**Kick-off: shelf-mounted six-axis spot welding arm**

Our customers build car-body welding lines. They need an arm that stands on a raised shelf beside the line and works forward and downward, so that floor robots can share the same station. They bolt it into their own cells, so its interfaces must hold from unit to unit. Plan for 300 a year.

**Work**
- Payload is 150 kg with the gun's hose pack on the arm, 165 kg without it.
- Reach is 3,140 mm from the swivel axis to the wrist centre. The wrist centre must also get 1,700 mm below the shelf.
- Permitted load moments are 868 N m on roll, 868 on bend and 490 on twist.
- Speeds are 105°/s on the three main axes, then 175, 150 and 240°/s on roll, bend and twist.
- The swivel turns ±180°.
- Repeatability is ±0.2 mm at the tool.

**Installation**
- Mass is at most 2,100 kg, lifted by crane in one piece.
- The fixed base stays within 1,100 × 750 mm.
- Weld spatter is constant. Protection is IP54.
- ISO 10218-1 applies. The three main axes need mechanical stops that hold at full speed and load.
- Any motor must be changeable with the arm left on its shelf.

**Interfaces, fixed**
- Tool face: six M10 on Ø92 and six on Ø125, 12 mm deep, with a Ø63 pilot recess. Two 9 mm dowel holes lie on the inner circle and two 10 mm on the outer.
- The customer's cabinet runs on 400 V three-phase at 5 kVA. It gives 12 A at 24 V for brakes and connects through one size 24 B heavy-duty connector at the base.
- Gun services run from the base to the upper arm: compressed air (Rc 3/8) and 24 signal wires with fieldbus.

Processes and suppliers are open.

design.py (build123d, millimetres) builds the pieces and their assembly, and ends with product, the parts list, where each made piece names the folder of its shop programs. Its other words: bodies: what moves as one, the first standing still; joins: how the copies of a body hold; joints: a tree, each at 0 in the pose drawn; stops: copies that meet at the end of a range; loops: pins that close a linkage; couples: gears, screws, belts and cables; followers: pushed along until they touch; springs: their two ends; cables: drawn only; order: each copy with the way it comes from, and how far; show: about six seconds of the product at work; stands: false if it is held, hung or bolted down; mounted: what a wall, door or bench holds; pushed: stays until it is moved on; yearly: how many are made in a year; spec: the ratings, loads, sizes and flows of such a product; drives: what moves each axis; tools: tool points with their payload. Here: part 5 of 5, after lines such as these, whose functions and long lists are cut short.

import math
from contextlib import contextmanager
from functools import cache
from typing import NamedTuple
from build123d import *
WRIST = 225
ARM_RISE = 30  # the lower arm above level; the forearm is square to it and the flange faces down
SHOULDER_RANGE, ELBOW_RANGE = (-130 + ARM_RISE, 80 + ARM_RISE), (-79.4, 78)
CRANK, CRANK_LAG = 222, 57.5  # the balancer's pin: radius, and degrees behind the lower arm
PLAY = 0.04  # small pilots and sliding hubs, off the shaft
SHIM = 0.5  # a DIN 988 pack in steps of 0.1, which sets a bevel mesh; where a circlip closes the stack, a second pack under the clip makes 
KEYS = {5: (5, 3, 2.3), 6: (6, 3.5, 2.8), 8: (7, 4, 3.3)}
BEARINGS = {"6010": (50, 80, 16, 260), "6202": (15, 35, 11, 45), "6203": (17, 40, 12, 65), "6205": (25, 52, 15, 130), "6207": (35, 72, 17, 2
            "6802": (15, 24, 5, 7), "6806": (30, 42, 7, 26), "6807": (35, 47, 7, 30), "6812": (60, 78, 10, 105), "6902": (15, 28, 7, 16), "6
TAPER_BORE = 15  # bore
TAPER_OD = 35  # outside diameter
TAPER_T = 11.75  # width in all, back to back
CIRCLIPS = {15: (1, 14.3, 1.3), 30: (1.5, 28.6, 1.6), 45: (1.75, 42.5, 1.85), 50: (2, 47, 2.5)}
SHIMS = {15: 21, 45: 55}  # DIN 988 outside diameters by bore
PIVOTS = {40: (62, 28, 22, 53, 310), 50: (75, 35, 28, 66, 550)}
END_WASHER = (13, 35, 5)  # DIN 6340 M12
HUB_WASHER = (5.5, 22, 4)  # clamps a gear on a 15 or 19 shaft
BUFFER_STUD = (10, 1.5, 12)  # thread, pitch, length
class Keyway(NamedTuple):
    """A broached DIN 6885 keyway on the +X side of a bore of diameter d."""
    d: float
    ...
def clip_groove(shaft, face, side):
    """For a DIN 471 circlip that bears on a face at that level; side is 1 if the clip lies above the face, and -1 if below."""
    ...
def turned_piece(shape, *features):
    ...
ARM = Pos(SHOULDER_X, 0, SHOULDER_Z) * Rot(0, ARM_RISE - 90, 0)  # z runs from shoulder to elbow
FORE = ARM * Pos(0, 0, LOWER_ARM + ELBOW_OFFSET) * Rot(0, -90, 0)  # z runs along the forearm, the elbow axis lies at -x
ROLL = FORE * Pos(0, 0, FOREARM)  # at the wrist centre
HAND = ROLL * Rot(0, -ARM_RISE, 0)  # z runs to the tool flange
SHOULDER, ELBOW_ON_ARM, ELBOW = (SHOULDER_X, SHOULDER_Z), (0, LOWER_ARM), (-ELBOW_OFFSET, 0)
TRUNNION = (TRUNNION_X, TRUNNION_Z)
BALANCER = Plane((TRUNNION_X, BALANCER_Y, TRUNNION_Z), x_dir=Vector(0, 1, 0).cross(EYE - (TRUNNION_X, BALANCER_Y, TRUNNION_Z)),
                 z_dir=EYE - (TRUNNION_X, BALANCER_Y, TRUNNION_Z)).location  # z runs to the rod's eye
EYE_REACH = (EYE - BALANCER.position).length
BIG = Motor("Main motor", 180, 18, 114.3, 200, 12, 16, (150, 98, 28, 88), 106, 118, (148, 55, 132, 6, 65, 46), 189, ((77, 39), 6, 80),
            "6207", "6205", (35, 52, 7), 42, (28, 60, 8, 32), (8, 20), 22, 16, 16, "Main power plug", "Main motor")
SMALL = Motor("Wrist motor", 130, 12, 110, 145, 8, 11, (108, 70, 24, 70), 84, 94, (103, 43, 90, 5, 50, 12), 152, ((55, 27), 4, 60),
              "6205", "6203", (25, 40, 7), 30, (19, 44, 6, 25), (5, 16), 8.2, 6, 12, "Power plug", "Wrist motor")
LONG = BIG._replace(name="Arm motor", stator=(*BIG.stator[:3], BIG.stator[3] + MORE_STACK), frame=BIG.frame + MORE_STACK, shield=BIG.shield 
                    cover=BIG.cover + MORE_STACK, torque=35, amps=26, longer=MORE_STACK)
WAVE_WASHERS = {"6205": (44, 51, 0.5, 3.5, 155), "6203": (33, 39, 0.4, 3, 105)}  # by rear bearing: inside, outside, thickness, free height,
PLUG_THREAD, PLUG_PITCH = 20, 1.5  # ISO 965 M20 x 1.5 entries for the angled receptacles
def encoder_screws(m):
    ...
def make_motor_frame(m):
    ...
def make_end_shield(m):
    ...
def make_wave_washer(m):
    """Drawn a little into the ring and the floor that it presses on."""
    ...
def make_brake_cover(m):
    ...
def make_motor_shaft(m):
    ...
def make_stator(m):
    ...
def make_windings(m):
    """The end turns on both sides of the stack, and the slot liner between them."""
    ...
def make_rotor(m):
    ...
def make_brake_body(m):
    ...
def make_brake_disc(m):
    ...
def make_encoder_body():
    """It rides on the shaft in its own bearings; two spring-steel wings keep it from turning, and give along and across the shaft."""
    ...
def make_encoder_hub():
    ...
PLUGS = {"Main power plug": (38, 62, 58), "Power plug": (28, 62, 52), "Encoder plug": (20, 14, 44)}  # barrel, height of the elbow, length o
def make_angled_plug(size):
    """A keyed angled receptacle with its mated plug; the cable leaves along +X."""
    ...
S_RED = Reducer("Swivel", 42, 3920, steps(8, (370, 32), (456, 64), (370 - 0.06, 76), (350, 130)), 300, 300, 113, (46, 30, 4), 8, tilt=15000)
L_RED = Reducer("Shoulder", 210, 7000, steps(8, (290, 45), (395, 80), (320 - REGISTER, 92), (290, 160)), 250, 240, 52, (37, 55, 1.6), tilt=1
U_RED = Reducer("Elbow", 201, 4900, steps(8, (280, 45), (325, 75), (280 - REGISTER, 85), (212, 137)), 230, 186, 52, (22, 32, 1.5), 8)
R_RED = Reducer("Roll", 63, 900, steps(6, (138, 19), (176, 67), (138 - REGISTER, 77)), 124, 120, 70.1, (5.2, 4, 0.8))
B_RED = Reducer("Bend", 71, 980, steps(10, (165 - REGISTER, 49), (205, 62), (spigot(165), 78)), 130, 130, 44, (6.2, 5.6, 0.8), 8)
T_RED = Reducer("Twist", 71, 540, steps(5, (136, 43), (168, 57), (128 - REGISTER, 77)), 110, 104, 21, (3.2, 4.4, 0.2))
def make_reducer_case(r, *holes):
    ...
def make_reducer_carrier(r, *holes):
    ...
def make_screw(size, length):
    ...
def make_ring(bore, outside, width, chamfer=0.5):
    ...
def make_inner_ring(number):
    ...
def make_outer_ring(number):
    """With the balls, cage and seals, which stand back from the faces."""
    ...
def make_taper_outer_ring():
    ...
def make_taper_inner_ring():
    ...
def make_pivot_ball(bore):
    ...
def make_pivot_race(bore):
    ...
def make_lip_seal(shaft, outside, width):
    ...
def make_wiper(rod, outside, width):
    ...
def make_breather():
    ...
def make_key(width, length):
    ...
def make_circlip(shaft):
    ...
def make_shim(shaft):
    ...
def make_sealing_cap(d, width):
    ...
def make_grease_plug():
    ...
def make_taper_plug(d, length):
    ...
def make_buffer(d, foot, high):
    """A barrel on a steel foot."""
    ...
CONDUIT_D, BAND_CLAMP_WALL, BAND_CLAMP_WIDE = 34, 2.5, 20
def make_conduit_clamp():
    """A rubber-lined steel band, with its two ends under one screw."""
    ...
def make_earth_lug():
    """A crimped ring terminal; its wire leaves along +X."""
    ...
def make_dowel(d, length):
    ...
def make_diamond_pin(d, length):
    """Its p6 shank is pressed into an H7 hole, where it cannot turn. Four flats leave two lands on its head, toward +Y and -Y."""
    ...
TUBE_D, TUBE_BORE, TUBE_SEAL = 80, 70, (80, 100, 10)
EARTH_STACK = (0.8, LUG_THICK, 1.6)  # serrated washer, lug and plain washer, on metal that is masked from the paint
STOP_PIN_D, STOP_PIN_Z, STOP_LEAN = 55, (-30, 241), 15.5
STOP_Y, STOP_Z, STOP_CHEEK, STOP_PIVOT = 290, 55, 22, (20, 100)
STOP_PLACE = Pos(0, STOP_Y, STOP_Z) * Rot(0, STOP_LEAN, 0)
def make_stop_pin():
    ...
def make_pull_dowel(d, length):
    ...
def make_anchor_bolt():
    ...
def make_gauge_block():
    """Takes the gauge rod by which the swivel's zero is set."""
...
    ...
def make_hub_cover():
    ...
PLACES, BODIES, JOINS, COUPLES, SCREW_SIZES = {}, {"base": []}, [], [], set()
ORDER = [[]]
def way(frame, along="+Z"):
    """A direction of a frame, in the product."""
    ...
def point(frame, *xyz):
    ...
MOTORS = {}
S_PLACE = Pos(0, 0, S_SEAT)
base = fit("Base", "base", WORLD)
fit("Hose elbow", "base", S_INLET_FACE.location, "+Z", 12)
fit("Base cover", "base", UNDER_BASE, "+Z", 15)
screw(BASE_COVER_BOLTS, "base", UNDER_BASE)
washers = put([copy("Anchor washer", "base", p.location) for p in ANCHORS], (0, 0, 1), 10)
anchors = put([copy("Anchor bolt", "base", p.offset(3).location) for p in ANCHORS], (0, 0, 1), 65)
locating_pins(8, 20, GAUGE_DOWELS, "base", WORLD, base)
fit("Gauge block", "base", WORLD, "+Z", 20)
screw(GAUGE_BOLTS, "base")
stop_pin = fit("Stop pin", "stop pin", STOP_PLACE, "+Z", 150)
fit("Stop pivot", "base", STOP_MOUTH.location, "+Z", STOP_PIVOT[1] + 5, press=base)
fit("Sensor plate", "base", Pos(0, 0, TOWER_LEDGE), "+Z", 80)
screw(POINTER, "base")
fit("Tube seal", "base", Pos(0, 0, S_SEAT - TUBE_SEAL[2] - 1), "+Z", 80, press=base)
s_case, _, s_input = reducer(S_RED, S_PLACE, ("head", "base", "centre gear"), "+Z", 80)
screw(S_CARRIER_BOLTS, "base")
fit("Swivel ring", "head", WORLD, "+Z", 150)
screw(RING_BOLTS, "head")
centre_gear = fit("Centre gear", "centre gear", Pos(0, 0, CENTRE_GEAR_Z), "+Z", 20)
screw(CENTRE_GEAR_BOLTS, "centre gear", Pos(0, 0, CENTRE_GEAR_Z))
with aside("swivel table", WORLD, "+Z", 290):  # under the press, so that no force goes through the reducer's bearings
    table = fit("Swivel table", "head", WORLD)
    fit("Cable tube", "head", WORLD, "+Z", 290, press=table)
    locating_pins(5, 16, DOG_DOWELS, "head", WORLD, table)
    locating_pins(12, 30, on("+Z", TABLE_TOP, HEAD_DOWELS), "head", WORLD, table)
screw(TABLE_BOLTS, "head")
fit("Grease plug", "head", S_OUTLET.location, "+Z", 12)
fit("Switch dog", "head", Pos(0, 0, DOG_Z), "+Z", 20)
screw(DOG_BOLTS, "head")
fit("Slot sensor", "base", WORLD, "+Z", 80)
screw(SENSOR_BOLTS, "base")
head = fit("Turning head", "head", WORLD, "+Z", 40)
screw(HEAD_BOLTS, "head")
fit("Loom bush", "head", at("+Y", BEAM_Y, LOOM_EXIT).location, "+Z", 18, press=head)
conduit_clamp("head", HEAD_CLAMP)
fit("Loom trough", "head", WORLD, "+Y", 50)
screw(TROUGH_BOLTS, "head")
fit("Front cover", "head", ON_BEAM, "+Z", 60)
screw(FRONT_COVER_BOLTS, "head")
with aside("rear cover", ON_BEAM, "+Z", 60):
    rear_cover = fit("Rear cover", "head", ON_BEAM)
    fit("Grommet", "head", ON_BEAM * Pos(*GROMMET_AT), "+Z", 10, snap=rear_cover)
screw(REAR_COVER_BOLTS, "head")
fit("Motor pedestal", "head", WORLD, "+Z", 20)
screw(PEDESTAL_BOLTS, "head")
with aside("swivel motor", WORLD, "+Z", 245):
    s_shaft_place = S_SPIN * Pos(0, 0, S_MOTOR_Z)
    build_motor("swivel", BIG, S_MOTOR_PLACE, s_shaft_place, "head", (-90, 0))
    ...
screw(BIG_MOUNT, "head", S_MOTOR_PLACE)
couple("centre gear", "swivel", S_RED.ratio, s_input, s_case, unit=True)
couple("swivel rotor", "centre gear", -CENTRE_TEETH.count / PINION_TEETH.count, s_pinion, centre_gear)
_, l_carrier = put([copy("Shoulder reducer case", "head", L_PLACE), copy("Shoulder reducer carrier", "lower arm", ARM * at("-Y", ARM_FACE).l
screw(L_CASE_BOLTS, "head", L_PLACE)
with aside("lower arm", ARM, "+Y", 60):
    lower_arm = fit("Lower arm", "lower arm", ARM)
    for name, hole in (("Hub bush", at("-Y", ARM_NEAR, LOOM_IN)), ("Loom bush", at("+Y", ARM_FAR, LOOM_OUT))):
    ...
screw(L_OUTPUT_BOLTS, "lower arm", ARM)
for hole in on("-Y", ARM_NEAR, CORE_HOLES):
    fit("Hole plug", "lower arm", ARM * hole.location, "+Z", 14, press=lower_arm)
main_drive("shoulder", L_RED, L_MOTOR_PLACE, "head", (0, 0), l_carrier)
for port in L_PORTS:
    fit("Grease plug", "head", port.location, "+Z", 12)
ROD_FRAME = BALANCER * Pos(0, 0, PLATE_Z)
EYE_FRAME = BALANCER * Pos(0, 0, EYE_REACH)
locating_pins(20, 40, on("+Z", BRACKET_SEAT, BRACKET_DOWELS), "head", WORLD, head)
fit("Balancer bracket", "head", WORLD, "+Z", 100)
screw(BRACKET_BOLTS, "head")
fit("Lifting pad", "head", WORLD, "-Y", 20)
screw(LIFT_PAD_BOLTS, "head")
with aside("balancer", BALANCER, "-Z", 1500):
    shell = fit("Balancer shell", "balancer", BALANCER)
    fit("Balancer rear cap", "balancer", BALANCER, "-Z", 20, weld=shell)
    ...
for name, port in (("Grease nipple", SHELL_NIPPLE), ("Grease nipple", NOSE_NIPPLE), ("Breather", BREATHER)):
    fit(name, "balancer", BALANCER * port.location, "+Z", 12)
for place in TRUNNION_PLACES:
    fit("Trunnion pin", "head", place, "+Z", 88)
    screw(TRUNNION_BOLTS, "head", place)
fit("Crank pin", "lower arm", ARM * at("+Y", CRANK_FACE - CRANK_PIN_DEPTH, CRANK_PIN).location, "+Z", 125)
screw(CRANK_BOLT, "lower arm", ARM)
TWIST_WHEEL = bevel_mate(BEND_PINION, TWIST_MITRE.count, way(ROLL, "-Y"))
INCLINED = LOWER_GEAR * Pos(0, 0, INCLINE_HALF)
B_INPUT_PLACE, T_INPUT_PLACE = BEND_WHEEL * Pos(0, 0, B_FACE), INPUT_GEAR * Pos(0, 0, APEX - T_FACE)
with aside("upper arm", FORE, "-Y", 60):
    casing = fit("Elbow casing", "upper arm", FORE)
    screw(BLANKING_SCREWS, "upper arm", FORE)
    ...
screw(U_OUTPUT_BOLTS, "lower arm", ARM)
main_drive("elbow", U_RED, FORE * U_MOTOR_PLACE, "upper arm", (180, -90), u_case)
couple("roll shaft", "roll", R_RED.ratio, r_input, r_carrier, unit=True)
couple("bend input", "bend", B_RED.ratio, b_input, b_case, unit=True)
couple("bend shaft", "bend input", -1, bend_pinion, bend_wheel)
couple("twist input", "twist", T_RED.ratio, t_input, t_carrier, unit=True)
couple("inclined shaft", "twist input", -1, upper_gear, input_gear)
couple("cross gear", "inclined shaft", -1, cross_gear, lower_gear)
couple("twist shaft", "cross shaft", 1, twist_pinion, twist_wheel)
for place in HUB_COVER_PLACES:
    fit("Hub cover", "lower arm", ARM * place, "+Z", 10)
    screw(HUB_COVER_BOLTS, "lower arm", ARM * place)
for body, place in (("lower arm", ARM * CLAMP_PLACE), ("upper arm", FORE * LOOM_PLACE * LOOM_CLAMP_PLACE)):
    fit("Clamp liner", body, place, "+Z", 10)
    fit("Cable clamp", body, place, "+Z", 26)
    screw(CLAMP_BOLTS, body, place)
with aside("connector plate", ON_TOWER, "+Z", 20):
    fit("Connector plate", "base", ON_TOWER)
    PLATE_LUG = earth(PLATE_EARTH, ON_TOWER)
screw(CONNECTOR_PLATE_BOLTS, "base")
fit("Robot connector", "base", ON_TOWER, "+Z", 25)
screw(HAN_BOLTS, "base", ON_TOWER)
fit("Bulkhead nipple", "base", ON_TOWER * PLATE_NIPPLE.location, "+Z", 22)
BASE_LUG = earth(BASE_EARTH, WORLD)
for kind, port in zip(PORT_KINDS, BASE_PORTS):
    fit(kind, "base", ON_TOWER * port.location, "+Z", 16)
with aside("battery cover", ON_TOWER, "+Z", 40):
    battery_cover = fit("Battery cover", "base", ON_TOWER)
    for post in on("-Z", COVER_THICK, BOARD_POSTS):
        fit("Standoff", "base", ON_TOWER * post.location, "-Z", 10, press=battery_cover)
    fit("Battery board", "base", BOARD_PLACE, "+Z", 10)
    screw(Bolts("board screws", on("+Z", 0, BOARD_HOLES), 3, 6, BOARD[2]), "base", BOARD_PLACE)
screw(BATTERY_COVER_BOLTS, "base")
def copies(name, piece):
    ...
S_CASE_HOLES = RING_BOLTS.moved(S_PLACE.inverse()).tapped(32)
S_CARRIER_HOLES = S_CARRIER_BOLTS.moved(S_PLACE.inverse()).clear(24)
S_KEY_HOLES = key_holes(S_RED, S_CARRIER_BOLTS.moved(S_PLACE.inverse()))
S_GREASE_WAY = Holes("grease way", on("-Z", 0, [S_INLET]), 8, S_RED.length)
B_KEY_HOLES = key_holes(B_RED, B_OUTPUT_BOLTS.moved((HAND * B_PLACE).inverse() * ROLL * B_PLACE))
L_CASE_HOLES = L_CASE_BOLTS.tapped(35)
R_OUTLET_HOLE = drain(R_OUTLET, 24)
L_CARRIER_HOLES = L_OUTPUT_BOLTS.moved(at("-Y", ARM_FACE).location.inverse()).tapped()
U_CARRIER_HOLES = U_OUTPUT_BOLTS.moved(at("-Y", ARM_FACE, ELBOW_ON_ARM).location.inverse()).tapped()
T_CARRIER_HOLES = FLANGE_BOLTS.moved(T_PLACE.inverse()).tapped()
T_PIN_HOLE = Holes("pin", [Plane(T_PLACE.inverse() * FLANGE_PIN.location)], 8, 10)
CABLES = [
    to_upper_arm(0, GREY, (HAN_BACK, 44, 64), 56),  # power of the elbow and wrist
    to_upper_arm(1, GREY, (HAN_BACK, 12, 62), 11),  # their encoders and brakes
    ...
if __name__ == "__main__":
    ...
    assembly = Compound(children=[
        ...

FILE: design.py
        *copies("Base cover", make_base_cover()),  # Base cover
        *copies("Anchor washer", make_ring(21, 37, 3, 0.1)),  # Anchor washer
        *copies("Anchor bolt", make_anchor_bolt()),  # Anchor bolt
        *copies("Gauge block", make_gauge_block()),  # Gauge block
        *copies("Stop pin", make_stop_pin()),  # Stop pin
        *copies("Stop pivot", make_pull_dowel(*STOP_PIVOT)),  # Stop pivot
        *copies("Sensor plate", make_sensor_plate()),  # Sensor plate
        *copies("Tube seal", make_lip_seal(*TUBE_SEAL)),  # Tube seal
        *copies("Swivel reducer case", make_reducer_case(S_RED, S_CASE_HOLES, S_KEY_HOLES)),  # Swivel reducer case
        *copies("Swivel reducer carrier", make_reducer_carrier(S_RED, S_CARRIER_HOLES, S_GREASE_WAY)),  # Swivel reducer carrier
        *copies("Swivel reducer input", turned_piece(SWIVEL_INPUT, SLEEVE_HOLES)),  # Swivel reducer input
        *copies("Swivel ring", make_swivel_ring()),  # Swivel ring
        *copies("Grease plug", make_grease_plug()),  # Grease plug
        *copies("Drain plug", make_taper_plug(10, 8)),  # Drain plug
        *copies("Centre gear", make_centre_gear()),  # Centre gear
        *copies("Swivel table", make_swivel_table()),  # Swivel table
        *copies("Cable tube", make_cable_tube()),  # Cable tube
        *copies("Switch dog", make_switch_dog()),  # Switch dog
        *copies("Slot sensor", make_slot_sensor()),  # Slot sensor
        *copies("Turning head", make_head()),  # Turning head
        *copies("Loom bush", make_loom_bush(LOOM_HOLE)),  # Loom bush
        *copies("Conduit clamp", make_conduit_clamp()),  # Conduit clamp
        *copies("Loom trough", make_loom_trough()),  # Loom trough
        *copies("Front cover", make_front_cover()),  # Front cover
        *copies("Rear cover", make_rear_cover()),  # Rear cover
        *copies("Grommet", make_grommet()),  # Grommet
        *copies("Motor pedestal", make_pedestal()),  # Motor pedestal
        *copies("Main motor frame", make_motor_frame(BIG)),  # Main motor frame
        *copies("Main motor seal", make_lip_seal(*BIG.seal)),  # Main motor seal
        *copies("Main motor stator", make_stator(BIG)),  # Main motor stator
        *copies("Main motor windings", make_windings(BIG)),  # Main motor windings
        *copies("Main motor shaft", make_motor_shaft(BIG)),  # Main motor shaft
        *copies("Main motor rotor", make_rotor(BIG)),  # Main motor rotor
        *copies("Main motor end shield", make_end_shield(BIG)),  # Main motor end shield
        *copies("Main motor wave washer", make_wave_washer(BIG)),  # Main motor wave washer
        *copies("Main motor brake", make_brake_body(BIG)),  # Main motor brake
        *copies("Main motor brake disc", make_brake_disc(BIG)),  # Main motor brake disc
        *copies("Encoder", make_encoder_body()),  # Encoder
        *copies("Encoder hub", make_encoder_hub()),  # Encoder hub
        *copies("Main motor brake cover", make_brake_cover(BIG)),  # Main motor brake cover
        *copies("Main power plug", make_angled_plug(PLUGS["Main power plug"])),  # Main power plug
        *copies("Power plug", make_angled_plug(PLUGS["Power plug"])),  # Power plug
        *copies("Encoder plug", make_angled_plug(PLUGS["Encoder plug"])),  # Encoder plug
        *copies("Swivel pinion", make_swivel_pinion()),  # Swivel pinion
        *copies("End washer", make_ring(*END_WASHER, 0.1)),  # End washer
        *copies("Shoulder reducer case", make_reducer_case(L_RED, L_CASE_HOLES)),  # Shoulder reducer case
        *copies("Shoulder reducer carrier", make_reducer_carrier(L_RED, L_CARRIER_HOLES)),  # Shoulder reducer carrier
        *copies("Lower arm", make_lower_arm()),  # Lower arm
        *copies("Hole plug", make_hole_plug()),  # Hole plug
        *copies("Buffer", make_buffer(*SHOULDER_STOP.buffer)),  # Buffer
        *copies("Elbow buffer", make_buffer(*ELBOW_STOP.buffer)),  # Elbow buffer
        *copies("Hub bush", make_loom_bush(HUB_HOLE)),  # Hub bush
        *copies("Arm motor frame", make_motor_frame(LONG)),  # Arm motor frame
        *copies("Arm motor stator", make_stator(LONG)),  # Arm motor stator
        *copies("Arm motor windings", make_windings(LONG)),  # Arm motor windings
        *copies("Arm motor shaft", make_motor_shaft(LONG)),  # Arm motor shaft
        *copies("Arm motor rotor", make_rotor(LONG)),  # Arm motor rotor
        *copies("Shoulder reducer input", turned_piece(MAIN_INPUT, MAIN_INPUT_KEYWAY)),  # Shoulder reducer input
        *copies("Balancer bracket", make_bracket()),  # Balancer bracket
        *copies("Lifting pad", make_lifting_pad()),  # Lifting pad
        *copies("Balancer shell", make_balancer_shell()),  # Balancer shell
        *copies("Balancer rear cap", make_rear_cap()),  # Balancer rear cap
        *copies("Jack plug", make_taper_plug(JACK_THREAD, 12)),  # Jack plug
        *copies("Balancer front ring", make_front_ring()),  # Balancer front ring
        *copies("Trunnion boss", make_trunnion_boss()),  # Trunnion boss
        *copies("Pivot 40 ball", make_pivot_ball(40)),  # Pivot 40 ball
        *copies("Pivot 40 race", make_pivot_race(40)),  # Pivot 40 race
        *copies("Balancer rod", make_rod()),  # Balancer rod
        *copies("Spring plate", make_spring_plate()),  # Spring plate
        *copies("Guide band", make_guide_band()),  # Guide band
        *copies("Outer spring", make_spring("Outer spring")),  # Outer spring
        *copies("Inner spring", make_spring("Inner spring")),  # Inner spring
        *copies("Balancer front cap", make_front_cap()),  # Balancer front cap
        *copies("Rod bush", make_rod_bush()),  # Rod bush
        *copies("Rod wiper", make_wiper(*WIPER)),  # Rod wiper
        *copies("Breather", make_breather()),  # Breather
        *copies("Spring guide", make_spring_guide()),  # Spring guide
        *copies("Eye stud", make_stud()),  # Eye stud
        *copies("Rod eye", make_rod_eye()),  # Rod eye
        *copies("Pivot 50 ball", make_pivot_ball(50)),  # Pivot 50 ball
        *copies("Pivot 50 race", make_pivot_race(50)),  # Pivot 50 race
        *copies("Trunnion pin", make_trunnion_pin()),  # Trunnion pin
        *copies("Crank pin", make_crank_pin()),  # Crank pin
        *copies("Elbow casing", make_elbow_casing()),  # Elbow casing
        *copies("Roll shaft", make_roll_shaft()),  # Roll shaft
        *copies("Forearm", make_forearm()),  # Forearm
        *copies("Roll seal", make_lip_seal(*ROLL_SEAL)),  # Roll seal
        *copies("Roll wheel", make_wheel("Roll")),  # Roll wheel
        *copies("Wrist base", make_wrist_base()),  # Wrist base
        *copies("Bend shaft", make_bend_shaft()),  # Bend shaft
        *copies("Steady bush", make_ring(*STEADY_BUSH, 0.4)),  # Steady bush
        *copies("Bend mitre pinion", make_mitre_gear(BEND_QUILL, clip_groove(QUILL_D, QUILL_CLIP, 1))),  # Bend mitre pinion
        *copies("Quill spacer", make_quill_spacer()),  # Quill spacer
        *copies("Bend mitre gear", make_mitre_gear(BEND_MITRE)),  # Bend mitre gear
        *copies("Twist shaft", make_twist_shaft()),  # Twist shaft
        *copies("Pinion spacer", make_pinion_spacer()),  # Pinion spacer
        *copies("Twist mitre gear", make_mitre_gear(TWIST_MITRE)),  # Twist mitre gear
        *copies("Thrust tube", make_thrust_tube()),  # Thrust tube
        *copies("Roll reducer case", make_reducer_case(R_RED, R_CASE_BOLTS.clear(), R_OUTLET_HOLE)),  # Roll reducer case
        *copies("Roll reducer carrier", make_reducer_carrier(R_RED, R_OUTPUT_BOLTS.clear(11))),  # Roll reducer carrier
        *copies("Roll reducer input", turned_piece(ROLL_INPUT, Keyway(50, 8, 20, R_RED.length))),  # Roll reducer input
        *copies("Wrist housing", make_wrist_housing()),  # Wrist housing
        *copies("Wrist seal", make_lip_seal(*WRIST_SEAL)),  # Wrist seal
        *copies("Twist reducer case", make_reducer_case(T_RED, T_CASE_BOLTS.clear())),  # Twist reducer case
        *copies("Twist reducer carrier", make_reducer_carrier(T_RED, T_CARRIER_HOLES, T_PIN_HOLE)),  # Twist reducer carrier
        *copies("Twist reducer input", turned_piece(TWIST_INPUT, TWIST_INPUT_KEYSEAT, TWIST_INPUT_GROOVE)),  # Twist reducer input
        *copies("Angular mitre gear", make_mitre_gear(ANGLE_MITRE)),  # Angular mitre gear
        *copies("Bend reducer case", make_reducer_case(B_RED, B_COVER_BOLTS.clear(end=13), B_KEY_HOLES)),  # Bend reducer case
        *copies("Bend reducer carrier", make_reducer_carrier(B_RED, B_OUTPUT_BOLTS.clear(15))),  # Bend reducer carrier
        *copies("Bend reducer input", turned_piece(BEND_INPUT, BEND_INPUT_KEYSEAT)),  # Bend reducer input
        *copies("Bend cover", make_bend_cover()),  # Bend cover
        *copies("Bearing sleeve", make_bearing_sleeve()),  # Bearing sleeve
        *copies("Cross shaft", make_bevel_shaft(CROSS_SHAFT)),  # Cross shaft
        *copies("Cross spacer", make_cone_spacer(CROSS_SHAFT)),  # Cross spacer
        *copies("Hub washer", make_ring(*HUB_WASHER, 0.1)),  # Hub washer
        *copies("Shaft carrier", make_shaft_carrier()),  # Shaft carrier
        *copies("Inclined shaft", make_bevel_shaft(INCLINED_SHAFT)),  # Inclined shaft
        *copies("Inclined spacer", make_cone_spacer(INCLINED_SHAFT)),  # Inclined spacer
        *copies("Gear cover", make_gear_cover()),  # Gear cover
        *copies("Tool flange", make_tool_flange()),  # Tool flange
        *copies("Bend wheel", make_wheel("Bend")),  # Bend wheel
        *copies("Twist wheel", make_wheel("Twist")),  # Twist wheel
        *copies("Motor plate", make_motor_plate()),  # Motor plate
        *copies("Wrist motor frame", make_motor_frame(SMALL)),  # Wrist motor frame
        *copies("Wrist motor seal", make_lip_seal(*SMALL.seal)),  # Wrist motor seal
        *copies("Wrist motor stator", make_stator(SMALL)),  # Wrist motor stator
        *copies("Wrist motor windings", make_windings(SMALL)),  # Wrist motor windings
        *copies("Wrist motor shaft", make_motor_shaft(SMALL)),  # Wrist motor shaft
        *copies("Wrist motor rotor", make_rotor(SMALL)),  # Wrist motor rotor
        *copies("Wrist motor end shield", make_end_shield(SMALL)),  # Wrist motor end shield
        *copies("Wrist motor wave washer", make_wave_washer(SMALL)),  # Wrist motor wave washer
        *copies("Wrist motor brake", make_brake_body(SMALL)),  # Wrist motor brake
        *copies("Wrist motor brake disc", make_brake_disc(SMALL)),  # Wrist motor brake disc
        *copies("Wrist motor brake cover", make_brake_cover(SMALL)),  # Wrist motor brake cover
        *copies("Twist pinion", make_pinion("Twist")),  # Twist pinion
        *copies("Sealing cap", make_sealing_cap(*SEALING_CAP)),  # Sealing cap
        *copies("Bend pinion", make_pinion("Bend")),  # Bend pinion
        *copies("Roll pinion", make_pinion("Roll")),  # Roll pinion
        *copies("Air port", make_air_port()),  # Air port
        *copies("User port", make_user_port()),  # User port
        *copies("Grease nipple", make_grease_nipple(NIPPLE_SHANK)),  # Grease nipple
        *copies("Junction box", make_junction_box()),  # Junction box
        *copies("Elbow reducer case", make_reducer_case(U_RED, U_CASE_BOLTS.clear())),  # Elbow reducer case
        *copies("Elbow reducer carrier", make_reducer_carrier(U_RED, U_CARRIER_HOLES)),  # Elbow reducer carrier
        *copies("Loom bracket", make_loom_bracket()),  # Loom bracket
        *copies("Elbow reducer input", turned_piece(MAIN_INPUT, MAIN_INPUT_KEYWAY)),  # Elbow reducer input
        *copies("Hub cover", make_hub_cover()),  # Hub cover
        *copies("Clamp liner", make_clamp_liner()),  # Clamp liner
        *copies("Cable clamp", make_cable_clamp()),  # Cable clamp
        *copies("Connector plate", make_connector_plate()),  # Connector plate
        *copies("Robot connector", make_robot_connector()),  # Robot connector
        *copies("Bulkhead nipple", make_grease_nipple(BULKHEAD_SHANK)),  # Bulkhead nipple
        *copies("Serrated washer", make_ring(8.4, 15, EARTH_STACK[0], 0.1)),  # Serrated washer
        *copies("Earth lug", make_earth_lug()),  # Earth lug
        *copies("Earth washer", make_ring(8.4, 16, EARTH_STACK[2], 0.1)),  # Earth washer
        *copies("Battery cover", make_battery_cover()),  # Battery cover
        *copies("Standoff", make_ring(3, 4.2, STANDOFF, 0.05)),  # Standoff
        *copies("Battery board", make_battery_board()),  # Battery board
        *copies("Bearing 6010 inner ring", make_inner_ring("6010")),  # Bearing 6010 inner ring
        *copies("Bearing 6010 outer ring", make_outer_ring("6010")),  # Bearing 6010 outer ring
        *copies("Bearing 6202 inner ring", make_inner_ring("6202")),  # Bearing 6202 inner ring
        *copies("Bearing 6202 outer ring", make_outer_ring("6202")),  # Bearing 6202 outer ring
        *copies("Bearing 6203 inner ring", make_inner_ring("6203")),  # Bearing 6203 inner ring
        *copies("Bearing 6203 outer ring", make_outer_ring("6203")),  # Bearing 6203 outer ring

        *copies("Bearing 6205 inner ring", make_inner_ring("6205")),  # Bearing 6205 inner ring
        *copies("Bearing 6205 outer ring", make_outer_ring("6205")),  # Bearing 6205 outer ring
        *copies("Bearing 6207 inner ring", make_inner_ring("6207")),  # Bearing 6207 inner ring
        *copies("Bearing 6207 outer ring", make_outer_ring("6207")),  # Bearing 6207 outer ring
        *copies("Bearing 6802 inner ring", make_inner_ring("6802")),  # Bearing 6802 inner ring
        *copies("Bearing 6802 outer ring", make_outer_ring("6802")),  # Bearing 6802 outer ring
        *copies("Bearing 6806 inner ring", make_inner_ring("6806")),  # Bearing 6806 inner ring
        *copies("Bearing 6806 outer ring", make_outer_ring("6806")),  # Bearing 6806 outer ring
        *copies("Bearing 6807 inner ring", make_inner_ring("6807")),  # Bearing 6807 inner ring
        *copies("Bearing 6807 outer ring", make_outer_ring("6807")),  # Bearing 6807 outer ring
        *copies("Bearing 6812 inner ring", make_inner_ring("6812")),  # Bearing 6812 inner ring
        *copies("Bearing 6812 outer ring", make_outer_ring("6812")),  # Bearing 6812 outer ring
        *copies("Bearing 6902 inner ring", make_inner_ring("6902")),  # Bearing 6902 inner ring
        *copies("Bearing 6902 outer ring", make_outer_ring("6902")),  # Bearing 6902 outer ring
        *copies("Bearing 6909 inner ring", make_inner_ring("6909")),  # Bearing 6909 inner ring
        *copies("Bearing 6909 outer ring", make_outer_ring("6909")),  # Bearing 6909 outer ring
        *copies("Bearing 30202 cone", make_taper_inner_ring()),  # Bearing 30202 cone
        *copies("Bearing 30202 cup", make_taper_outer_ring()),  # Bearing 30202 cup
        *copies("Shim 15", make_shim(15)),  # Shim 15
        *copies("Shim 45", make_shim(45)),  # Shim 45
        *copies("Circlip 15", make_circlip(15)),  # Circlip 15
        *copies("Circlip 30", make_circlip(30)),  # Circlip 30
        *copies("Circlip 45", make_circlip(45)),  # Circlip 45
        *copies("Circlip 50", make_circlip(50)),  # Circlip 50
        *copies("Dowel 5x12", make_dowel(5, 12)),  # Dowel 5x12
        *copies("Dowel 5x16", make_dowel(5, 16)),  # Dowel 5x16
        *copies("Dowel 8x20", make_dowel(8, 20)),  # Dowel 8x20
        *copies("Dowel 8x24", make_dowel(8, 24)),  # Dowel 8x24
        *copies("Dowel 12x30", make_dowel(12, 30)),  # Dowel 12x30
        *copies("Dowel 20x40", make_dowel(20, 40)),  # Dowel 20x40
        *copies("Diamond pin 5x16", make_diamond_pin(5, 16)),  # Diamond pin 5x16
        *copies("Diamond pin 8x20", make_diamond_pin(8, 20)),  # Diamond pin 8x20
        *copies("Diamond pin 8x24", make_diamond_pin(8, 24)),  # Diamond pin 8x24
        *copies("Diamond pin 12x30", make_diamond_pin(12, 30)),  # Diamond pin 12x30
        *copies("Diamond pin 20x40", make_diamond_pin(20, 40)),  # Diamond pin 20x40
        *copies("Key 5x16", make_key(5, 16)),  # Key 5x16
        *copies("Key 5x20", make_key(5, 20)),  # Key 5x20
        *copies("Key 6x20", make_key(6, 20)),  # Key 6x20
        *copies("Key 6x25", make_key(6, 25)),  # Key 6x25
        *copies("Key 8x20", make_key(8, 20)),  # Key 8x20
        *copies("Key 8x25", make_key(8, 25)),  # Key 8x25
        *copies("Key 8x32", make_key(8, 32)),  # Key 8x32
        *copies("Screw M3x6", make_screw(3, 6)),  # Screw M3x6
        *copies("Screw M4x10", make_screw(4, 10)),  # Screw M4x10
        *copies("Screw M4x35", make_screw(4, 35)),  # Screw M4x35
        *copies("Screw M4x60", make_screw(4, 60)),  # Screw M4x60
        *copies("Screw M5x8", make_screw(5, 8)),  # Screw M5x8
        *copies("Screw M5x16", make_screw(5, 16)),  # Screw M5x16
        *copies("Screw M5x20", make_screw(5, 20)),  # Screw M5x20
        *copies("Screw M5x50", make_screw(5, 50)),  # Screw M5x50
        *copies("Screw M6x10", make_screw(6, 10)),  # Screw M6x10
        *copies("Screw M6x16", make_screw(6, 16)),  # Screw M6x16
        *copies("Screw M6x20", make_screw(6, 20)),  # Screw M6x20
        *copies("Screw M6x25", make_screw(6, 25)),  # Screw M6x25
        *copies("Screw M6x50", make_screw(6, 50)),  # Screw M6x50
        *copies("Screw M6x65", make_screw(6, 65)),  # Screw M6x65
        *copies("Screw M6x80", make_screw(6, 80)),  # Screw M6x80
        *copies("Screw M8x10", make_screw(8, 10)),  # Screw M8x10
        *copies("Screw M8x20", make_screw(8, 20)),  # Screw M8x20
        *copies("Screw M8x25", make_screw(8, 25)),  # Screw M8x25
        *copies("Screw M8x40", make_screw(8, 40)),  # Screw M8x40
        *copies("Screw M8x65", make_screw(8, 65)),  # Screw M8x65
        *copies("Screw M10x25", make_screw(10, 25)),  # Screw M10x25
        *copies("Screw M10x35", make_screw(10, 35)),  # Screw M10x35
        *copies("Screw M10x50", make_screw(10, 50)),  # Screw M10x50
        *copies("Screw M10x70", make_screw(10, 70)),  # Screw M10x70
        *copies("Screw M10x80", make_screw(10, 80)),  # Screw M10x80
        *copies("Screw M10x120", make_screw(10, 120)),  # Screw M10x120
        *copies("Screw M12x30", make_screw(12, 30)),  # Screw M12x30
        *copies("Screw M12x35", make_screw(12, 35)),  # Screw M12x35
        *copies("Screw M12x45", make_screw(12, 45)),  # Screw M12x45
        *copies("Screw M12x50", make_screw(12, 50)),  # Screw M12x50
        *copies("Screw M12x55", make_screw(12, 55)),  # Screw M12x55
        *copies("Screw M12x60", make_screw(12, 60)),  # Screw M12x60
        *copies("Screw M12x90", make_screw(12, 90)),  # Screw M12x90
        *copies("Screw M16x55", make_screw(16, 55)),  # Screw M16x55
        *copies("Screw M16x120", make_screw(16, 120)),  # Screw M16x120
        *copies("Screw M16x130", make_screw(16, 130)),  # Screw M16x130
        *copies("Screw M20x50", make_screw(20, 50)),  # Screw M20x50
        *copies("Screw M20x55", make_screw(20, 55)),  # Screw M20x55
        *copies("Screw M20x60", make_screw(20, 60)),  # Screw M20x60
    ])

BLUE, BLACK = "#1f5fc0 paint", "black paint"
IRON, ALUMINIUM, GEAR_STEEL, SHAFT_STEEL = "ductile iron", "aluminium A356", "case-hardening steel 16MnCr5", "alloy steel 42CrMo4"
PAINTED_OVER = {(b.size, b.length) for b in (RING_BOLTS, HEAD_BOLTS, L_CASE_BOLTS, BRACKET_BOLTS, TRUNNION_BOLTS, CAP_BOLTS, BLANKING_SCREWS, R_CASE_BOLTS, B_COVER_BOLTS,
                                             T_CASE_BOLTS, GEAR_COVER_BOLTS)}  # their heads take the last coat, after assembly


def made(material, finish, *names):
    return {name: {"folder": name.lower().replace(" ", "_"), "material": material, "finish": finish} for name in names}


def bought(what, material, finish, grams, holes=None, **more):
    return {"bought": what, "material": material, "finish": finish, "grams": grams, **({"threads": holes.threads()} if holes else {}), **more}


def male(d, pitch, length):
    return [{"male": True, "d": d, "pitch": pitch, "from": [0, 0, 0], "to": [0, 0, -length]}]


def motor_pieces(m, grams):
    kit = f"frameless servo motor {m.stator[0]} x {m.stator[3] - m.stator[2]}, 400 V, {m.torque} N m, {m.amps} A, 4000 rpm"
    return {**made(ALUMINIUM, BLACK, f"{m.name} frame"), **made(SHAFT_STEEL, "steel", f"{m.name} shaft"),
            f"{m.name} stator": bought(kit, "laminated silicon steel", "steel", grams[0]), f"{m.name} windings": bought(kit, "copper, potted", "copper", grams[1]),
            f"{m.name} rotor": bought(kit, "steel ring with neodymium magnets", "nickel", grams[2])}


def motor_family_pieces(m, grams):
    brake = f"spring-applied holding brake {m.brake[5]} N m, 24 V, bore {BEARINGS[m.rear][0]}, {m.brake[0]} x {m.brake[1]}"
    return {**made(ALUMINIUM, BLACK, f"{m.family} brake cover"), **made("cast iron", BLACK, f"{m.family} end shield"),
            f"{m.family} brake": bought(brake, "mild steel S235", "zinc steel", grams[0], encoder_screws(m).tapped()),
            f"{m.family} brake disc": bought(brake, "steel hub, aluminium disc with linings", "black linings", grams[1]),
            f"{m.family} wave washer": bought("bearing preload wave washer {} x {} x {}, {} high when free, {} N as fitted".format(*WAVE_WASHERS[m.rear]), "spring steel", "blackened steel",
                                              grams[3], flexible=True),
            f"{m.family} seal": bought("rotary shaft seal {} x {} x {}, type A, nbr".format(*m.seal), "rubber", "black rubber", grams[2])}


def reducer_pieces(r, case=None, carrier=None, driven=None):
    what = f"cycloidal reducer {r.ratio}:1, {r.rated} N m, with angular-contact main bearings{f' for {r.tilt} N m of tilt' * bool(r.tilt)} and seals"
    return {f"{r.name} reducer {part}": bought(what, "bearing steel 100Cr6", finish, 1000 * kilograms, holes)
            for part, finish, kilograms, holes in zip(("case", "carrier", "input"), (BLUE, "steel", "steel"), r.kilograms, (case, carrier, driven))}


def hinge(name, on_body, moves, frame, along="+Z", **more):
    return {"name": name, "type": "hinge", "on": on_body, "moves": moves, "at": point(frame, 0, 0, 0), "axis": way(frame, along), **more}


def held(*axes):
    """Axes that their drives keep still while another is run."""
    return dict.fromkeys(axes, 0)


def keyed(gear, shaft, frame, seat):
    return {"between": [gear, shaft], "at": point(frame, seat.d / 2, 0, seat.middle), "axis": way(frame)}


def drive(axis, r, first_stage, speed, efficiency, **more):
    rated = min(round(MOTORS[axis]["motor"].torque * first_stage * r.ratio * efficiency, -1), r.rated)
    return {"joint": axis, "by": MOTORS[axis]["by"], "rated": rated, "peak": OVERLOAD * rated, "speed": speed, "brake": True, **more}


def pose(*values):
    return {"move": dict(zip(("swivel", "shoulder", "elbow", "roll", "bend", "twist"), values)), "seconds": values[-1]}


PAYLOAD = 165  # 150 kg with the gun's hose pack on the arm
OVERLOAD = 2.5  # what the reducers bear in starting and stopping; the amplifiers limit the current to it
ENCODER = "absolute multi-turn encoder 58, 24 bit, with its own ball bearings and spring stator coupling, blind bore 10 for an M4 central screw, 5 V, serial, battery-backed"
DEAD_CENTRE = math.dist(SHOULDER, TRUNNION)

product = {
    "name": "Shelf-mounted six-axis spot welding arm",
    "yearly": 300,
    "pieces": {
        **made(IRON, BLUE, "Base", "Swivel ring", "Swivel table", "Motor pedestal", "Turning head", "Balancer bracket", "Balancer front cap", "Lower arm", "Elbow casing",
               "Wrist base", "Wrist housing"),
        **made(IRON, "blackened steel", "Spring plate"),
        **made(ALUMINIUM, BLUE, "Forearm", "Gear cover", "Bend cover"),
        **made("cast steel", BLUE, "Balancer rear cap"),
        **made("structural steel S355", BLUE, "Balancer shell", "Balancer front ring", "Trunnion boss", "Gauge block", "Lifting pad", "Switch dog", "Sensor plate", "Connector plate", "Loom bracket",
               "Stop pin"),
        **made("steel DC01", BLUE, "Base cover", "Battery cover", "Hub cover", "Cable clamp", "Loom trough"),
        **made("steel DC01", BLACK, "Front cover", "Rear cover"),
        **made("aluminium 6061-T6", BLUE, "Motor plate"),
        **made(GEAR_STEEL, "steel", "Centre gear", "Swivel pinion", *(f"{axis} {gear}" for axis in WRIST_DRIVES for gear in ("wheel", "pinion")), "Crank pin"),
        **made(GEAR_STEEL, BLUE, "Trunnion pin"),
        **made(SHAFT_STEEL, "steel", "Roll shaft", "Bend shaft", "Twist shaft", "Cross shaft", "Inclined shaft"),
        **made("steel C45", "steel", "Bearing sleeve", "Shaft carrier", "Quill spacer", "Pinion spacer", "Cross spacer", "Inclined spacer"),
        **made("acetal (POM)", "white plastic", "Spring guide"),
        **made("steel C45", "blackened steel", "Cable tube", "Thrust tube"),
        **made("steel C45", BLUE, "Rod eye"),
        **made("steel C45", "#b5a63a zinc steel", "Tool flange"),
        **made("hardened shaft steel", "chrome", "Balancer rod"),
        **made("phosphor bronze", "bronze", "Rod bush"),
        **made("spring steel", "blackened steel", *SPRINGS),
        **made("FR4", "green", "Battery board"),
        **motor_pieces(BIG, (4200, 900, 2500)), **motor_pieces(LONG, (9100, 1280, 5420)), **motor_family_pieces(BIG, (3785, 415, 18, 2)),
        **motor_pieces(SMALL, (1600, 400, 1000)), **motor_family_pieces(SMALL, (1350, 150, 12, 1.1)),
        **reducer_pieces(S_RED, S_CASE_HOLES, None, SLEEVE_HOLES), **reducer_pieces(L_RED, L_CASE_HOLES, L_CARRIER_HOLES), **reducer_pieces(U_RED, None, U_CARRIER_HOLES),
        **reducer_pieces(R_RED, R_OUTLET_HOLE), **reducer_pieces(B_RED), **reducer_pieces(T_RED, None, T_CARRIER_HOLES),
        **{g.name: bought(f"straight bevel gear, module {g.module}, {g.count} teeth, shaft angle {2 * g.cone:g}, bore {g.bore:.0f}, carburised", GEAR_STEEL, "steel", grams)
           for g, grams in ((BEND_MITRE, 370), (BEND_QUILL, 890), (TWIST_MITRE, 86), (ANGLE_MITRE, 125))},
        "Encoder": bought(ENCODER, "aluminium", "black plastic", 150), "Encoder hub": bought(ENCODER, "stainless steel 303", "steel", 30),
        "Main power plug": bought("angled M40 motor receptacle with plug, 630 V 70 A, 3 phases, earth and brake", "zinc", BLACK, 420, threads=male(PLUG_THREAD, PLUG_PITCH, 5)),
        "Power plug": bought("angled M23 motor receptacle with plug, 630 V 30 A, 3 phases, earth and brake", "zinc", BLACK, 210, threads=male(PLUG_THREAD, PLUG_PITCH, 5)),
        "Encoder plug": bought("angled M17 encoder receptacle with plug, 8 pins, 60 V", "zinc", "nickel", 90, threads=male(PLUG_THREAD, PLUG_PITCH, 5)),
        "Robot connector": bought("heavy-duty connector Han 24 B, six modules for motor, brake and encoder, 690 V 70 A", "aluminium A380", "grey paint", 520),
        "User port": bought("capped bulkhead socket M20 for signals and fieldbus, 60 V", "brass C360", "nickel", 70, threads=male(PLUG_THREAD, PLUG_PITCH, 12)),
        "Air port": bought("plugged bulkhead union M20, Rc 3/8 to 10 mm hose, 10 bar", "brass C360", "nickel", 65, threads=male(PLUG_THREAD, PLUG_PITCH, 12)),
        "Junction box": bought("sealed harness connector block, 690 V, for four motors and encoders, with contacts for 24 signal wires, earth and fieldbus, and a union for 10 mm air hose, 10 bar",
                               "PA6-GF30 V0", "black plastic", 520),
        "Slot sensor": bought("inductive slot sensor 18 mm, 24 V", "PBT-GF30", "dark blue plastic", 160),
        **{f"Pivot {bore} {ring}": bought(f"spherical plain bearing GE{bore} UK-2RS, PTFE-lined, {bore} x {outside} x {width}", "bearing steel 100Cr6", "steel", grams / 2)
           for bore, (outside, width, _, _, grams) in PIVOTS.items() for ring in ("ball", "race")},
        "Wrist seal": bought("rotary shaft seal {} x {} x {}, type AS, nbr".format(*WRIST_SEAL), "rubber", "black rubber", 20),
        "Roll seal": bought("rotary shaft seal {} x {} x {}, type A, nbr".format(*ROLL_SEAL), "rubber", "black rubber", 28),
        "Sealing cap": bought("bore sealing cap {:.0f} x {}, nbr on a steel cup".format(*SEALING_CAP), "rubber", BLUE, 16),
        "Steady bush": bought(f"oil-filled sintered bronze bush {TWIST_ROD} x {BEND_BORE} x {STEADY_BUSH[2]}", "sintered bronze", "bronze", 12),
        "Rod wiper": bought("metal-cased rod wiper {} x {} x {}, nbr".format(*WIPER), "rubber", "black rubber", 12),
        "Breather": bought("breather plug M10x1 with a sintered bronze filter", "brass C360", "brass", 14, threads=male(10, 1, 8)),
        "Guide band": bought(f"piston guide band {BAND_WIDE} x {BAND_THICK}, bronze-filled PTFE tape, cut from the roll", "PTFE", "brown plastic", 40, flexible=True),
        **{s.name: bought(f"co-polyester crash buffer {s.buffer[0]} x {s.buffer[2]} for one blow of {s.joules} J, on a steel foot with an M10 stud", "TPE", "black plastic", grams,
                          threads=male(*BUFFER_STUD)) for s, grams in ((SHOULDER_STOP, 140), (ELBOW_STOP, 80))},
        "Conduit clamp": bought(f"rubber-lined band clamp DIN 3016, {CONDUIT_D} x {BAND_CLAMP_WIDE}, for M5", "mild steel S235", "zinc steel", 28),
        "Stop pivot": bought("pull dowel ISO 8735 A, {} x {}, hardened".format(*STOP_PIVOT), "bearing steel 100Cr6", "steel", 225),
        "Jack plug": bought("taper screw plug DIN906 M24x1.5, steel, hexagon socket 12", "mild steel S235", BLUE, 36, threads=male(JACK_THREAD, JACK_PITCH, 12)),
        "Hose elbow": bought("swivelling elbow M10x1 for a 6 mm grease hose", "brass C360", "nickel", 30, threads=male(10, 1, 8)),
        "Bulkhead nipple": bought("bulkhead grease nipple M10x1, DIN 71412 A, for a 6 mm hose", "mild steel S235", BLUE, 28, threads=male(10, 1, BULKHEAD_SHANK)),
        "Earth lug": bought("crimp ring terminal M8, 6 mm2", "copper, tinned", "tin", 3),
        "Serrated washer": bought("serrated lock washer DIN 6798 A M8, 15 x 0.8", "spring steel", "zinc steel", 0.7),
        "Hub washer": bought("shaft end washer M5, 22 x 4, hardened", "steel C45", "blackened steel", 11),
        **{name: bought(f"split rubber cable bush for a {hole} hole, nbr", "rubber", "black rubber", grams) for name, hole, grams in (("Loom bush", LOOM_HOLE, 18), ("Hub bush", HUB_HOLE, 12))},
        "Clamp liner": bought("split rubber insert for a four-line cable clamp, nbr", "rubber", "black rubber", 18),
        "Drain plug": bought("taper screw plug DIN906 M10x1, steel, hexagon socket 5", "mild steel S235", BLUE, 4, threads=male(10, 1, 8)),
        "Tube seal": bought("rotary shaft seal 80 x 100 x 10, type A, nbr", "rubber", "black rubber", 55),
        "Grommet": bought("rubber grommet 38 for a 46 hole", "rubber", "black rubber", 12),
        "Hole plug": bought("rubber blanking plug for a 45 hole, nbr", "rubber", "black rubber", 9),
        "Grease plug": bought("screw plug DIN908 M10x1, steel, hexagon socket 5", "mild steel S235", BLUE, 7, threads=male(10, 1, 8)),
        "Grease nipple": bought("grease nipple M10x1, DIN 71412 A, long", "mild steel S235", BLUE, 20, threads=male(10, 1, NIPPLE_SHANK)),
        "Eye stud": bought(f"stud DIN 976 M24x{STUD_LENGTH}, 10.9", SHAFT_STEEL, "blackened steel", 240, threads=male(24, 3, STUD_LENGTH)),
        "End washer": bought("heavy washer DIN 6340 M12, 35 x 5, hardened", "steel C45", "blackened steel", 32),
        "Anchor bolt": {"bought": "ISO4017 M20x60", "finish": "blackened steel"}, "Anchor washer": {"bought": "ISO7089 M20"},
        "Earth washer": {"bought": "ISO7089 M8"}, "Standoff": {"bought": f"STANDOFF M3x{STANDOFF}"},
        **{f"Screw M{size}x{length}": {"bought": f"ISO4762 M{size}x{length}", "finish": BLUE if (size, length) in PAINTED_OVER else "zinc steel"} for size, length in sorted(SCREW_SIZES)},
        **{f"Bearing {number} {ring} ring": bought(f"ball bearing {number}-2RS, {bore} x {outside} x {width}", "bearing steel 100Cr6", "steel", round(share * grams))
           for number, (bore, outside, width, grams) in BEARINGS.items() for ring, share in (("inner", 0.3), ("outer", 0.7))},
        **{f"Bearing 30202 {ring}": bought(f"taper roller bearing 30202, {TAPER_BORE} x {TAPER_OD} x {TAPER_T}", "bearing steel 100Cr6", "steel", grams) for ring, grams in (("cone", 34), ("cup", 16))},
        **{f"Shim {d}": bought(f"shim ring DIN 988, {d} x {outside} x {SHIM}", "spring steel", "steel", round((outside ** 2 - d ** 2) * SHIM * 0.0062, 1)) for d, outside in SHIMS.items()},
        **{name: {"bought": "ISO2338 " + name.split()[1]} for name in PLACES if name.startswith("Dowel")},
        **{f"Diamond pin {d}x{length}": bought(f"diamond locating pin {d} x {length}, shank p6, head {d - PLAY:g}, hardened and ground", "bearing steel 100Cr6", "steel", round(d * d * length * 0.0051, 1))
           for d, length in (map(int, name.split()[2].split("x")) for name in PLACES if name.startswith("Diamond pin"))},
        **{f"Key {w}x{length}": bought(f"parallel key DIN6885 A {w} x {KEYS[w][0]} x {length}, quenched and tempered", SHAFT_STEEL, "steel", round(w * KEYS[w][0] * length * 0.0073, 1))
           for w, length in (map(int, name[4:].split("x")) for name in PLACES if name.startswith("Key "))},
        **{f"Circlip {d}": bought(f"shaft circlip DIN 471 {d} x {thick}", "spring steel", "blackened steel", round(d * d / 260, 1), flexible=True) for d, (thick, _, _) in CIRCLIPS.items()},
    },
    "bodies": BODIES,
    "joins": JOINS,
    "joints": [
        hinge("swivel", "base", "head", S_PLACE, range=[-180, 180]),
        hinge("shoulder", "head", "lower arm", ARM * Pos(0, ARM_FACE, 0), "-Y", range=list(SHOULDER_RANGE)),
        hinge("elbow", "lower arm", "upper arm", FORE * U_PLACE, "-Z", range=list(ELBOW_RANGE)),
        hinge("roll", "upper arm", "wrist base", FORE * R_PLACE, "-Z", range=[-205, 205], after=held("swivel", "shoulder", "elbow", "bend")),
        hinge("bend", "wrist base", "wrist housing", ROLL, "-Y", range=[-120 - ARM_RISE, 120 - ARM_RISE], after=held("swivel", "shoulder", "elbow", "roll")),
        hinge("twist", "wrist housing", "flange", HAND * T_PLACE, "-Z", range=[-180, 180], after=held("swivel", "shoulder", "elbow", "roll", "bend")),
        hinge("stop pin", "base", "stop pin", STOP_PLACE, "-Y", range=[0, 2 * STOP_LEAN]),
        hinge("balancer swing", "head", "balancer", BALANCER, "-Y", range=[-0.5, 19]),
        {"name": "balancer stroke", "type": "slide", "on": "balancer", "moves": "rod", "at": point(BALANCER, 0, 0, NOSE_Z), "axis": way(BALANCER),
         "range": [math.floor(DEAD_CENTRE - CRANK - EYE_REACH), math.ceil(DEAD_CENTRE + CRANK - EYE_REACH)]},
        hinge("centre gear", "head", "centre gear", Pos(0, 0, CENTRE_GEAR_Z)),
        hinge("swivel rotor", "head", "swivel rotor", S_MOTOR_PLACE),
        hinge("shoulder rotor", "head", "shoulder rotor", L_MOTOR_PLACE),
        hinge("elbow rotor", "upper arm", "elbow rotor", FORE * U_MOTOR_PLACE),
        hinge("roll shaft", "upper arm", "roll shaft", FORE * Pos(0, 0, ROLL_BEARING_S)),
        hinge("bend shaft", "wrist base", "bend shaft", ROLL * Pos(0, 0, -QUILL_BEARINGS[0]), "-Z"),
        hinge("bend input", "wrist base", "bend input", B_INPUT_PLACE),
        hinge("twist shaft", "wrist base", "twist shaft", ROLL * Pos(0, 0, -TWIST_BEARINGS["6202"])),
        hinge("cross shaft", "wrist base", "cross shaft", ROLL * SLEEVE_PLACE),
        hinge("cross gear", "wrist housing", "cross gear", TWIST_WHEEL * Pos(0, 0, CROSS_SHAFT.keyseats[1].middle)),
        *(hinge(f"{axis.lower()} wheel", "upper arm", f"{axis.lower()} wheel", FORE * Pos(0, 0, WRIST_DRIVES[axis].keyseat.middle)) for axis in ("Bend", "Twist")),
        hinge("inclined shaft", "wrist housing", "inclined shaft", INCLINED, "-Z"),
        hinge("twist input", "wrist housing", "twist input", T_INPUT_PLACE),
        *(hinge(f"{axis.lower()} rotor", "upper arm", f"{axis.lower()} rotor", FORE * MOTOR_PLACES[axis], "-Z") for axis in WRIST_DRIVES),
    ],
    "loops": [{"between": ["rod", "lower arm"], "at": point(EYE_FRAME, 0, 0, 0), "axis": [0, 1, 0]},
              # The wrist is a differential: each of these gears is keyed to a shaft that runs in one link, and meshes on the next.
              keyed("cross gear", "cross shaft", TWIST_WHEEL, CROSS_SHAFT.keyseats[1]),
              *(keyed(f"{axis.lower()} wheel", f"{axis.lower()} shaft", FORE, WRIST_DRIVES[axis].keyseat) for axis in ("Bend", "Twist"))],
    "stops": [{"joint": "stop pin", "at": lean, "between": [stop_pin, base]} for lean in (0, 2 * STOP_LEAN)],
    "followers": [{"joint": "stop pin", "between": [stop_pin, table], "pushed": True}],
    "couples": COUPLES,
    "springs": [{"copy": spring, "from": ["balancer", point(BALANCER, 0, 0, CAP_Z)], "to": ["rod", point(ROD_FRAME, 0, 0, seat)]} for spring, seat in springs.items()],
    # The balancer's 8 to 40 kN take up to 6 kN m off the shoulder's drive. The twist motor turns with roll as well as with bend; one of them is named
    "drives": [drive("swivel", S_RED, CENTRE_TEETH.count / PINION_TEETH.count, 105, 0.83), drive("shoulder", L_RED, 1, 105, 0.85), drive("elbow", U_RED, 1, 105, 0.84),
               drive("roll", R_RED, WRIST_DRIVES["Roll"].ratio, 175, 0.83), drive("bend", B_RED, WRIST_DRIVES["Bend"].ratio, 150, 0.79, **{"with": "roll"}),
               drive("twist", T_RED, WRIST_DRIVES["Twist"].ratio, 240, 0.72, **{"with": "bend"})],
    "tools": [{"on": flange, "at": point(HAND, 0, 0, WRIST), "payload_kg": PAYLOAD}],

    # The cabinet is left out. It takes 400 V three-phase, 5 kVA; its stop buttons open two contactors, which cut the 560 V link and the brake rail.
    # All rails enter at the Han connector, whose two earth terminals have 6 mm2 leads to lugs on the base and on the connector plate; each motor is earthed by its own lead:
    #   560 V link, six amplifier channels: shoulder 26 A rated, 65 A peak; elbow 22 A and 55 A, as its reducer bears no more; swivel 16 A and 40 A; wrist motors 6 A and 15 A
    #   24 V brakes, 12 A, one switched output each: 1.7 A on each of the three large motors, 1.1 A on each wrist motor, 8.4 A in all
    #   5 V encoders, 1.5 A, one serial input each; 3.6 V, 0.2 mA from the battery board keeps their turns count while the cabinet is off
    #   24 V inputs, 0.5 A: the swivel's slot sensor, 15 mA, on its own 5 mm lead (3 x 0.34)
    # Swivel and shoulder: a 12 mm (4 x 2.5) and a 13 mm (4 x 4) lead, each with 2 x 0.75 for the brake, and a 7 mm encoder lead each (3 pairs of 0.25), direct to the motor.
    # Elbow, roll, bend and twist: the 13 mm power loom (4 x 4, 10 x 0.75) and the 10 mm loom (12 pairs of 0.14 for the encoders, 4 pairs of 0.5 for the brakes) to the junction box,
    # then a 12 mm (elbow) or 9 mm power and brake lead, and a 6.5 mm encoder lead, to each motor.
    # User services, base ports to elbow ports: 24 wires and earth with fieldbus (9 mm), and air (10 mm).
    "cables": CABLES,
    "order": ORDER[0],
    "stands": False,
    "mounted": [base, *anchors],
    "show": [pose(-30, -25, 5, 0, 30, 0, 1.1),
             pose(-50, 0, 22, 0, 22, 90, 1.1),
             pose(-38, 0, 22, 60, -50, 180, 0.9),
             pose(10, -55, -25, 0, -30, 0, 1.2),
             pose(45, -5, 20, -70, -55, -90, 1.1),
             pose(0, 0, 0, 0, 0, 0, 1.1)],
    "spec": {"grams": 1820000, "volts": 400, "watts": 5000, "ip": 54, "mates": [[flange, "PCD 125"], [flange, "PCD 92"]],
             "loads": [{"on": flange, "newtons": round(PAYLOAD * 9.81), "way": [0, 0, -1], "at": point(HAND, 0, 0, WRIST)},
                       *({"joint": axis, "newton_metres": moment} for axis, moment in (("roll", 868), ("bend", 868), ("twist", 490)))]},
}
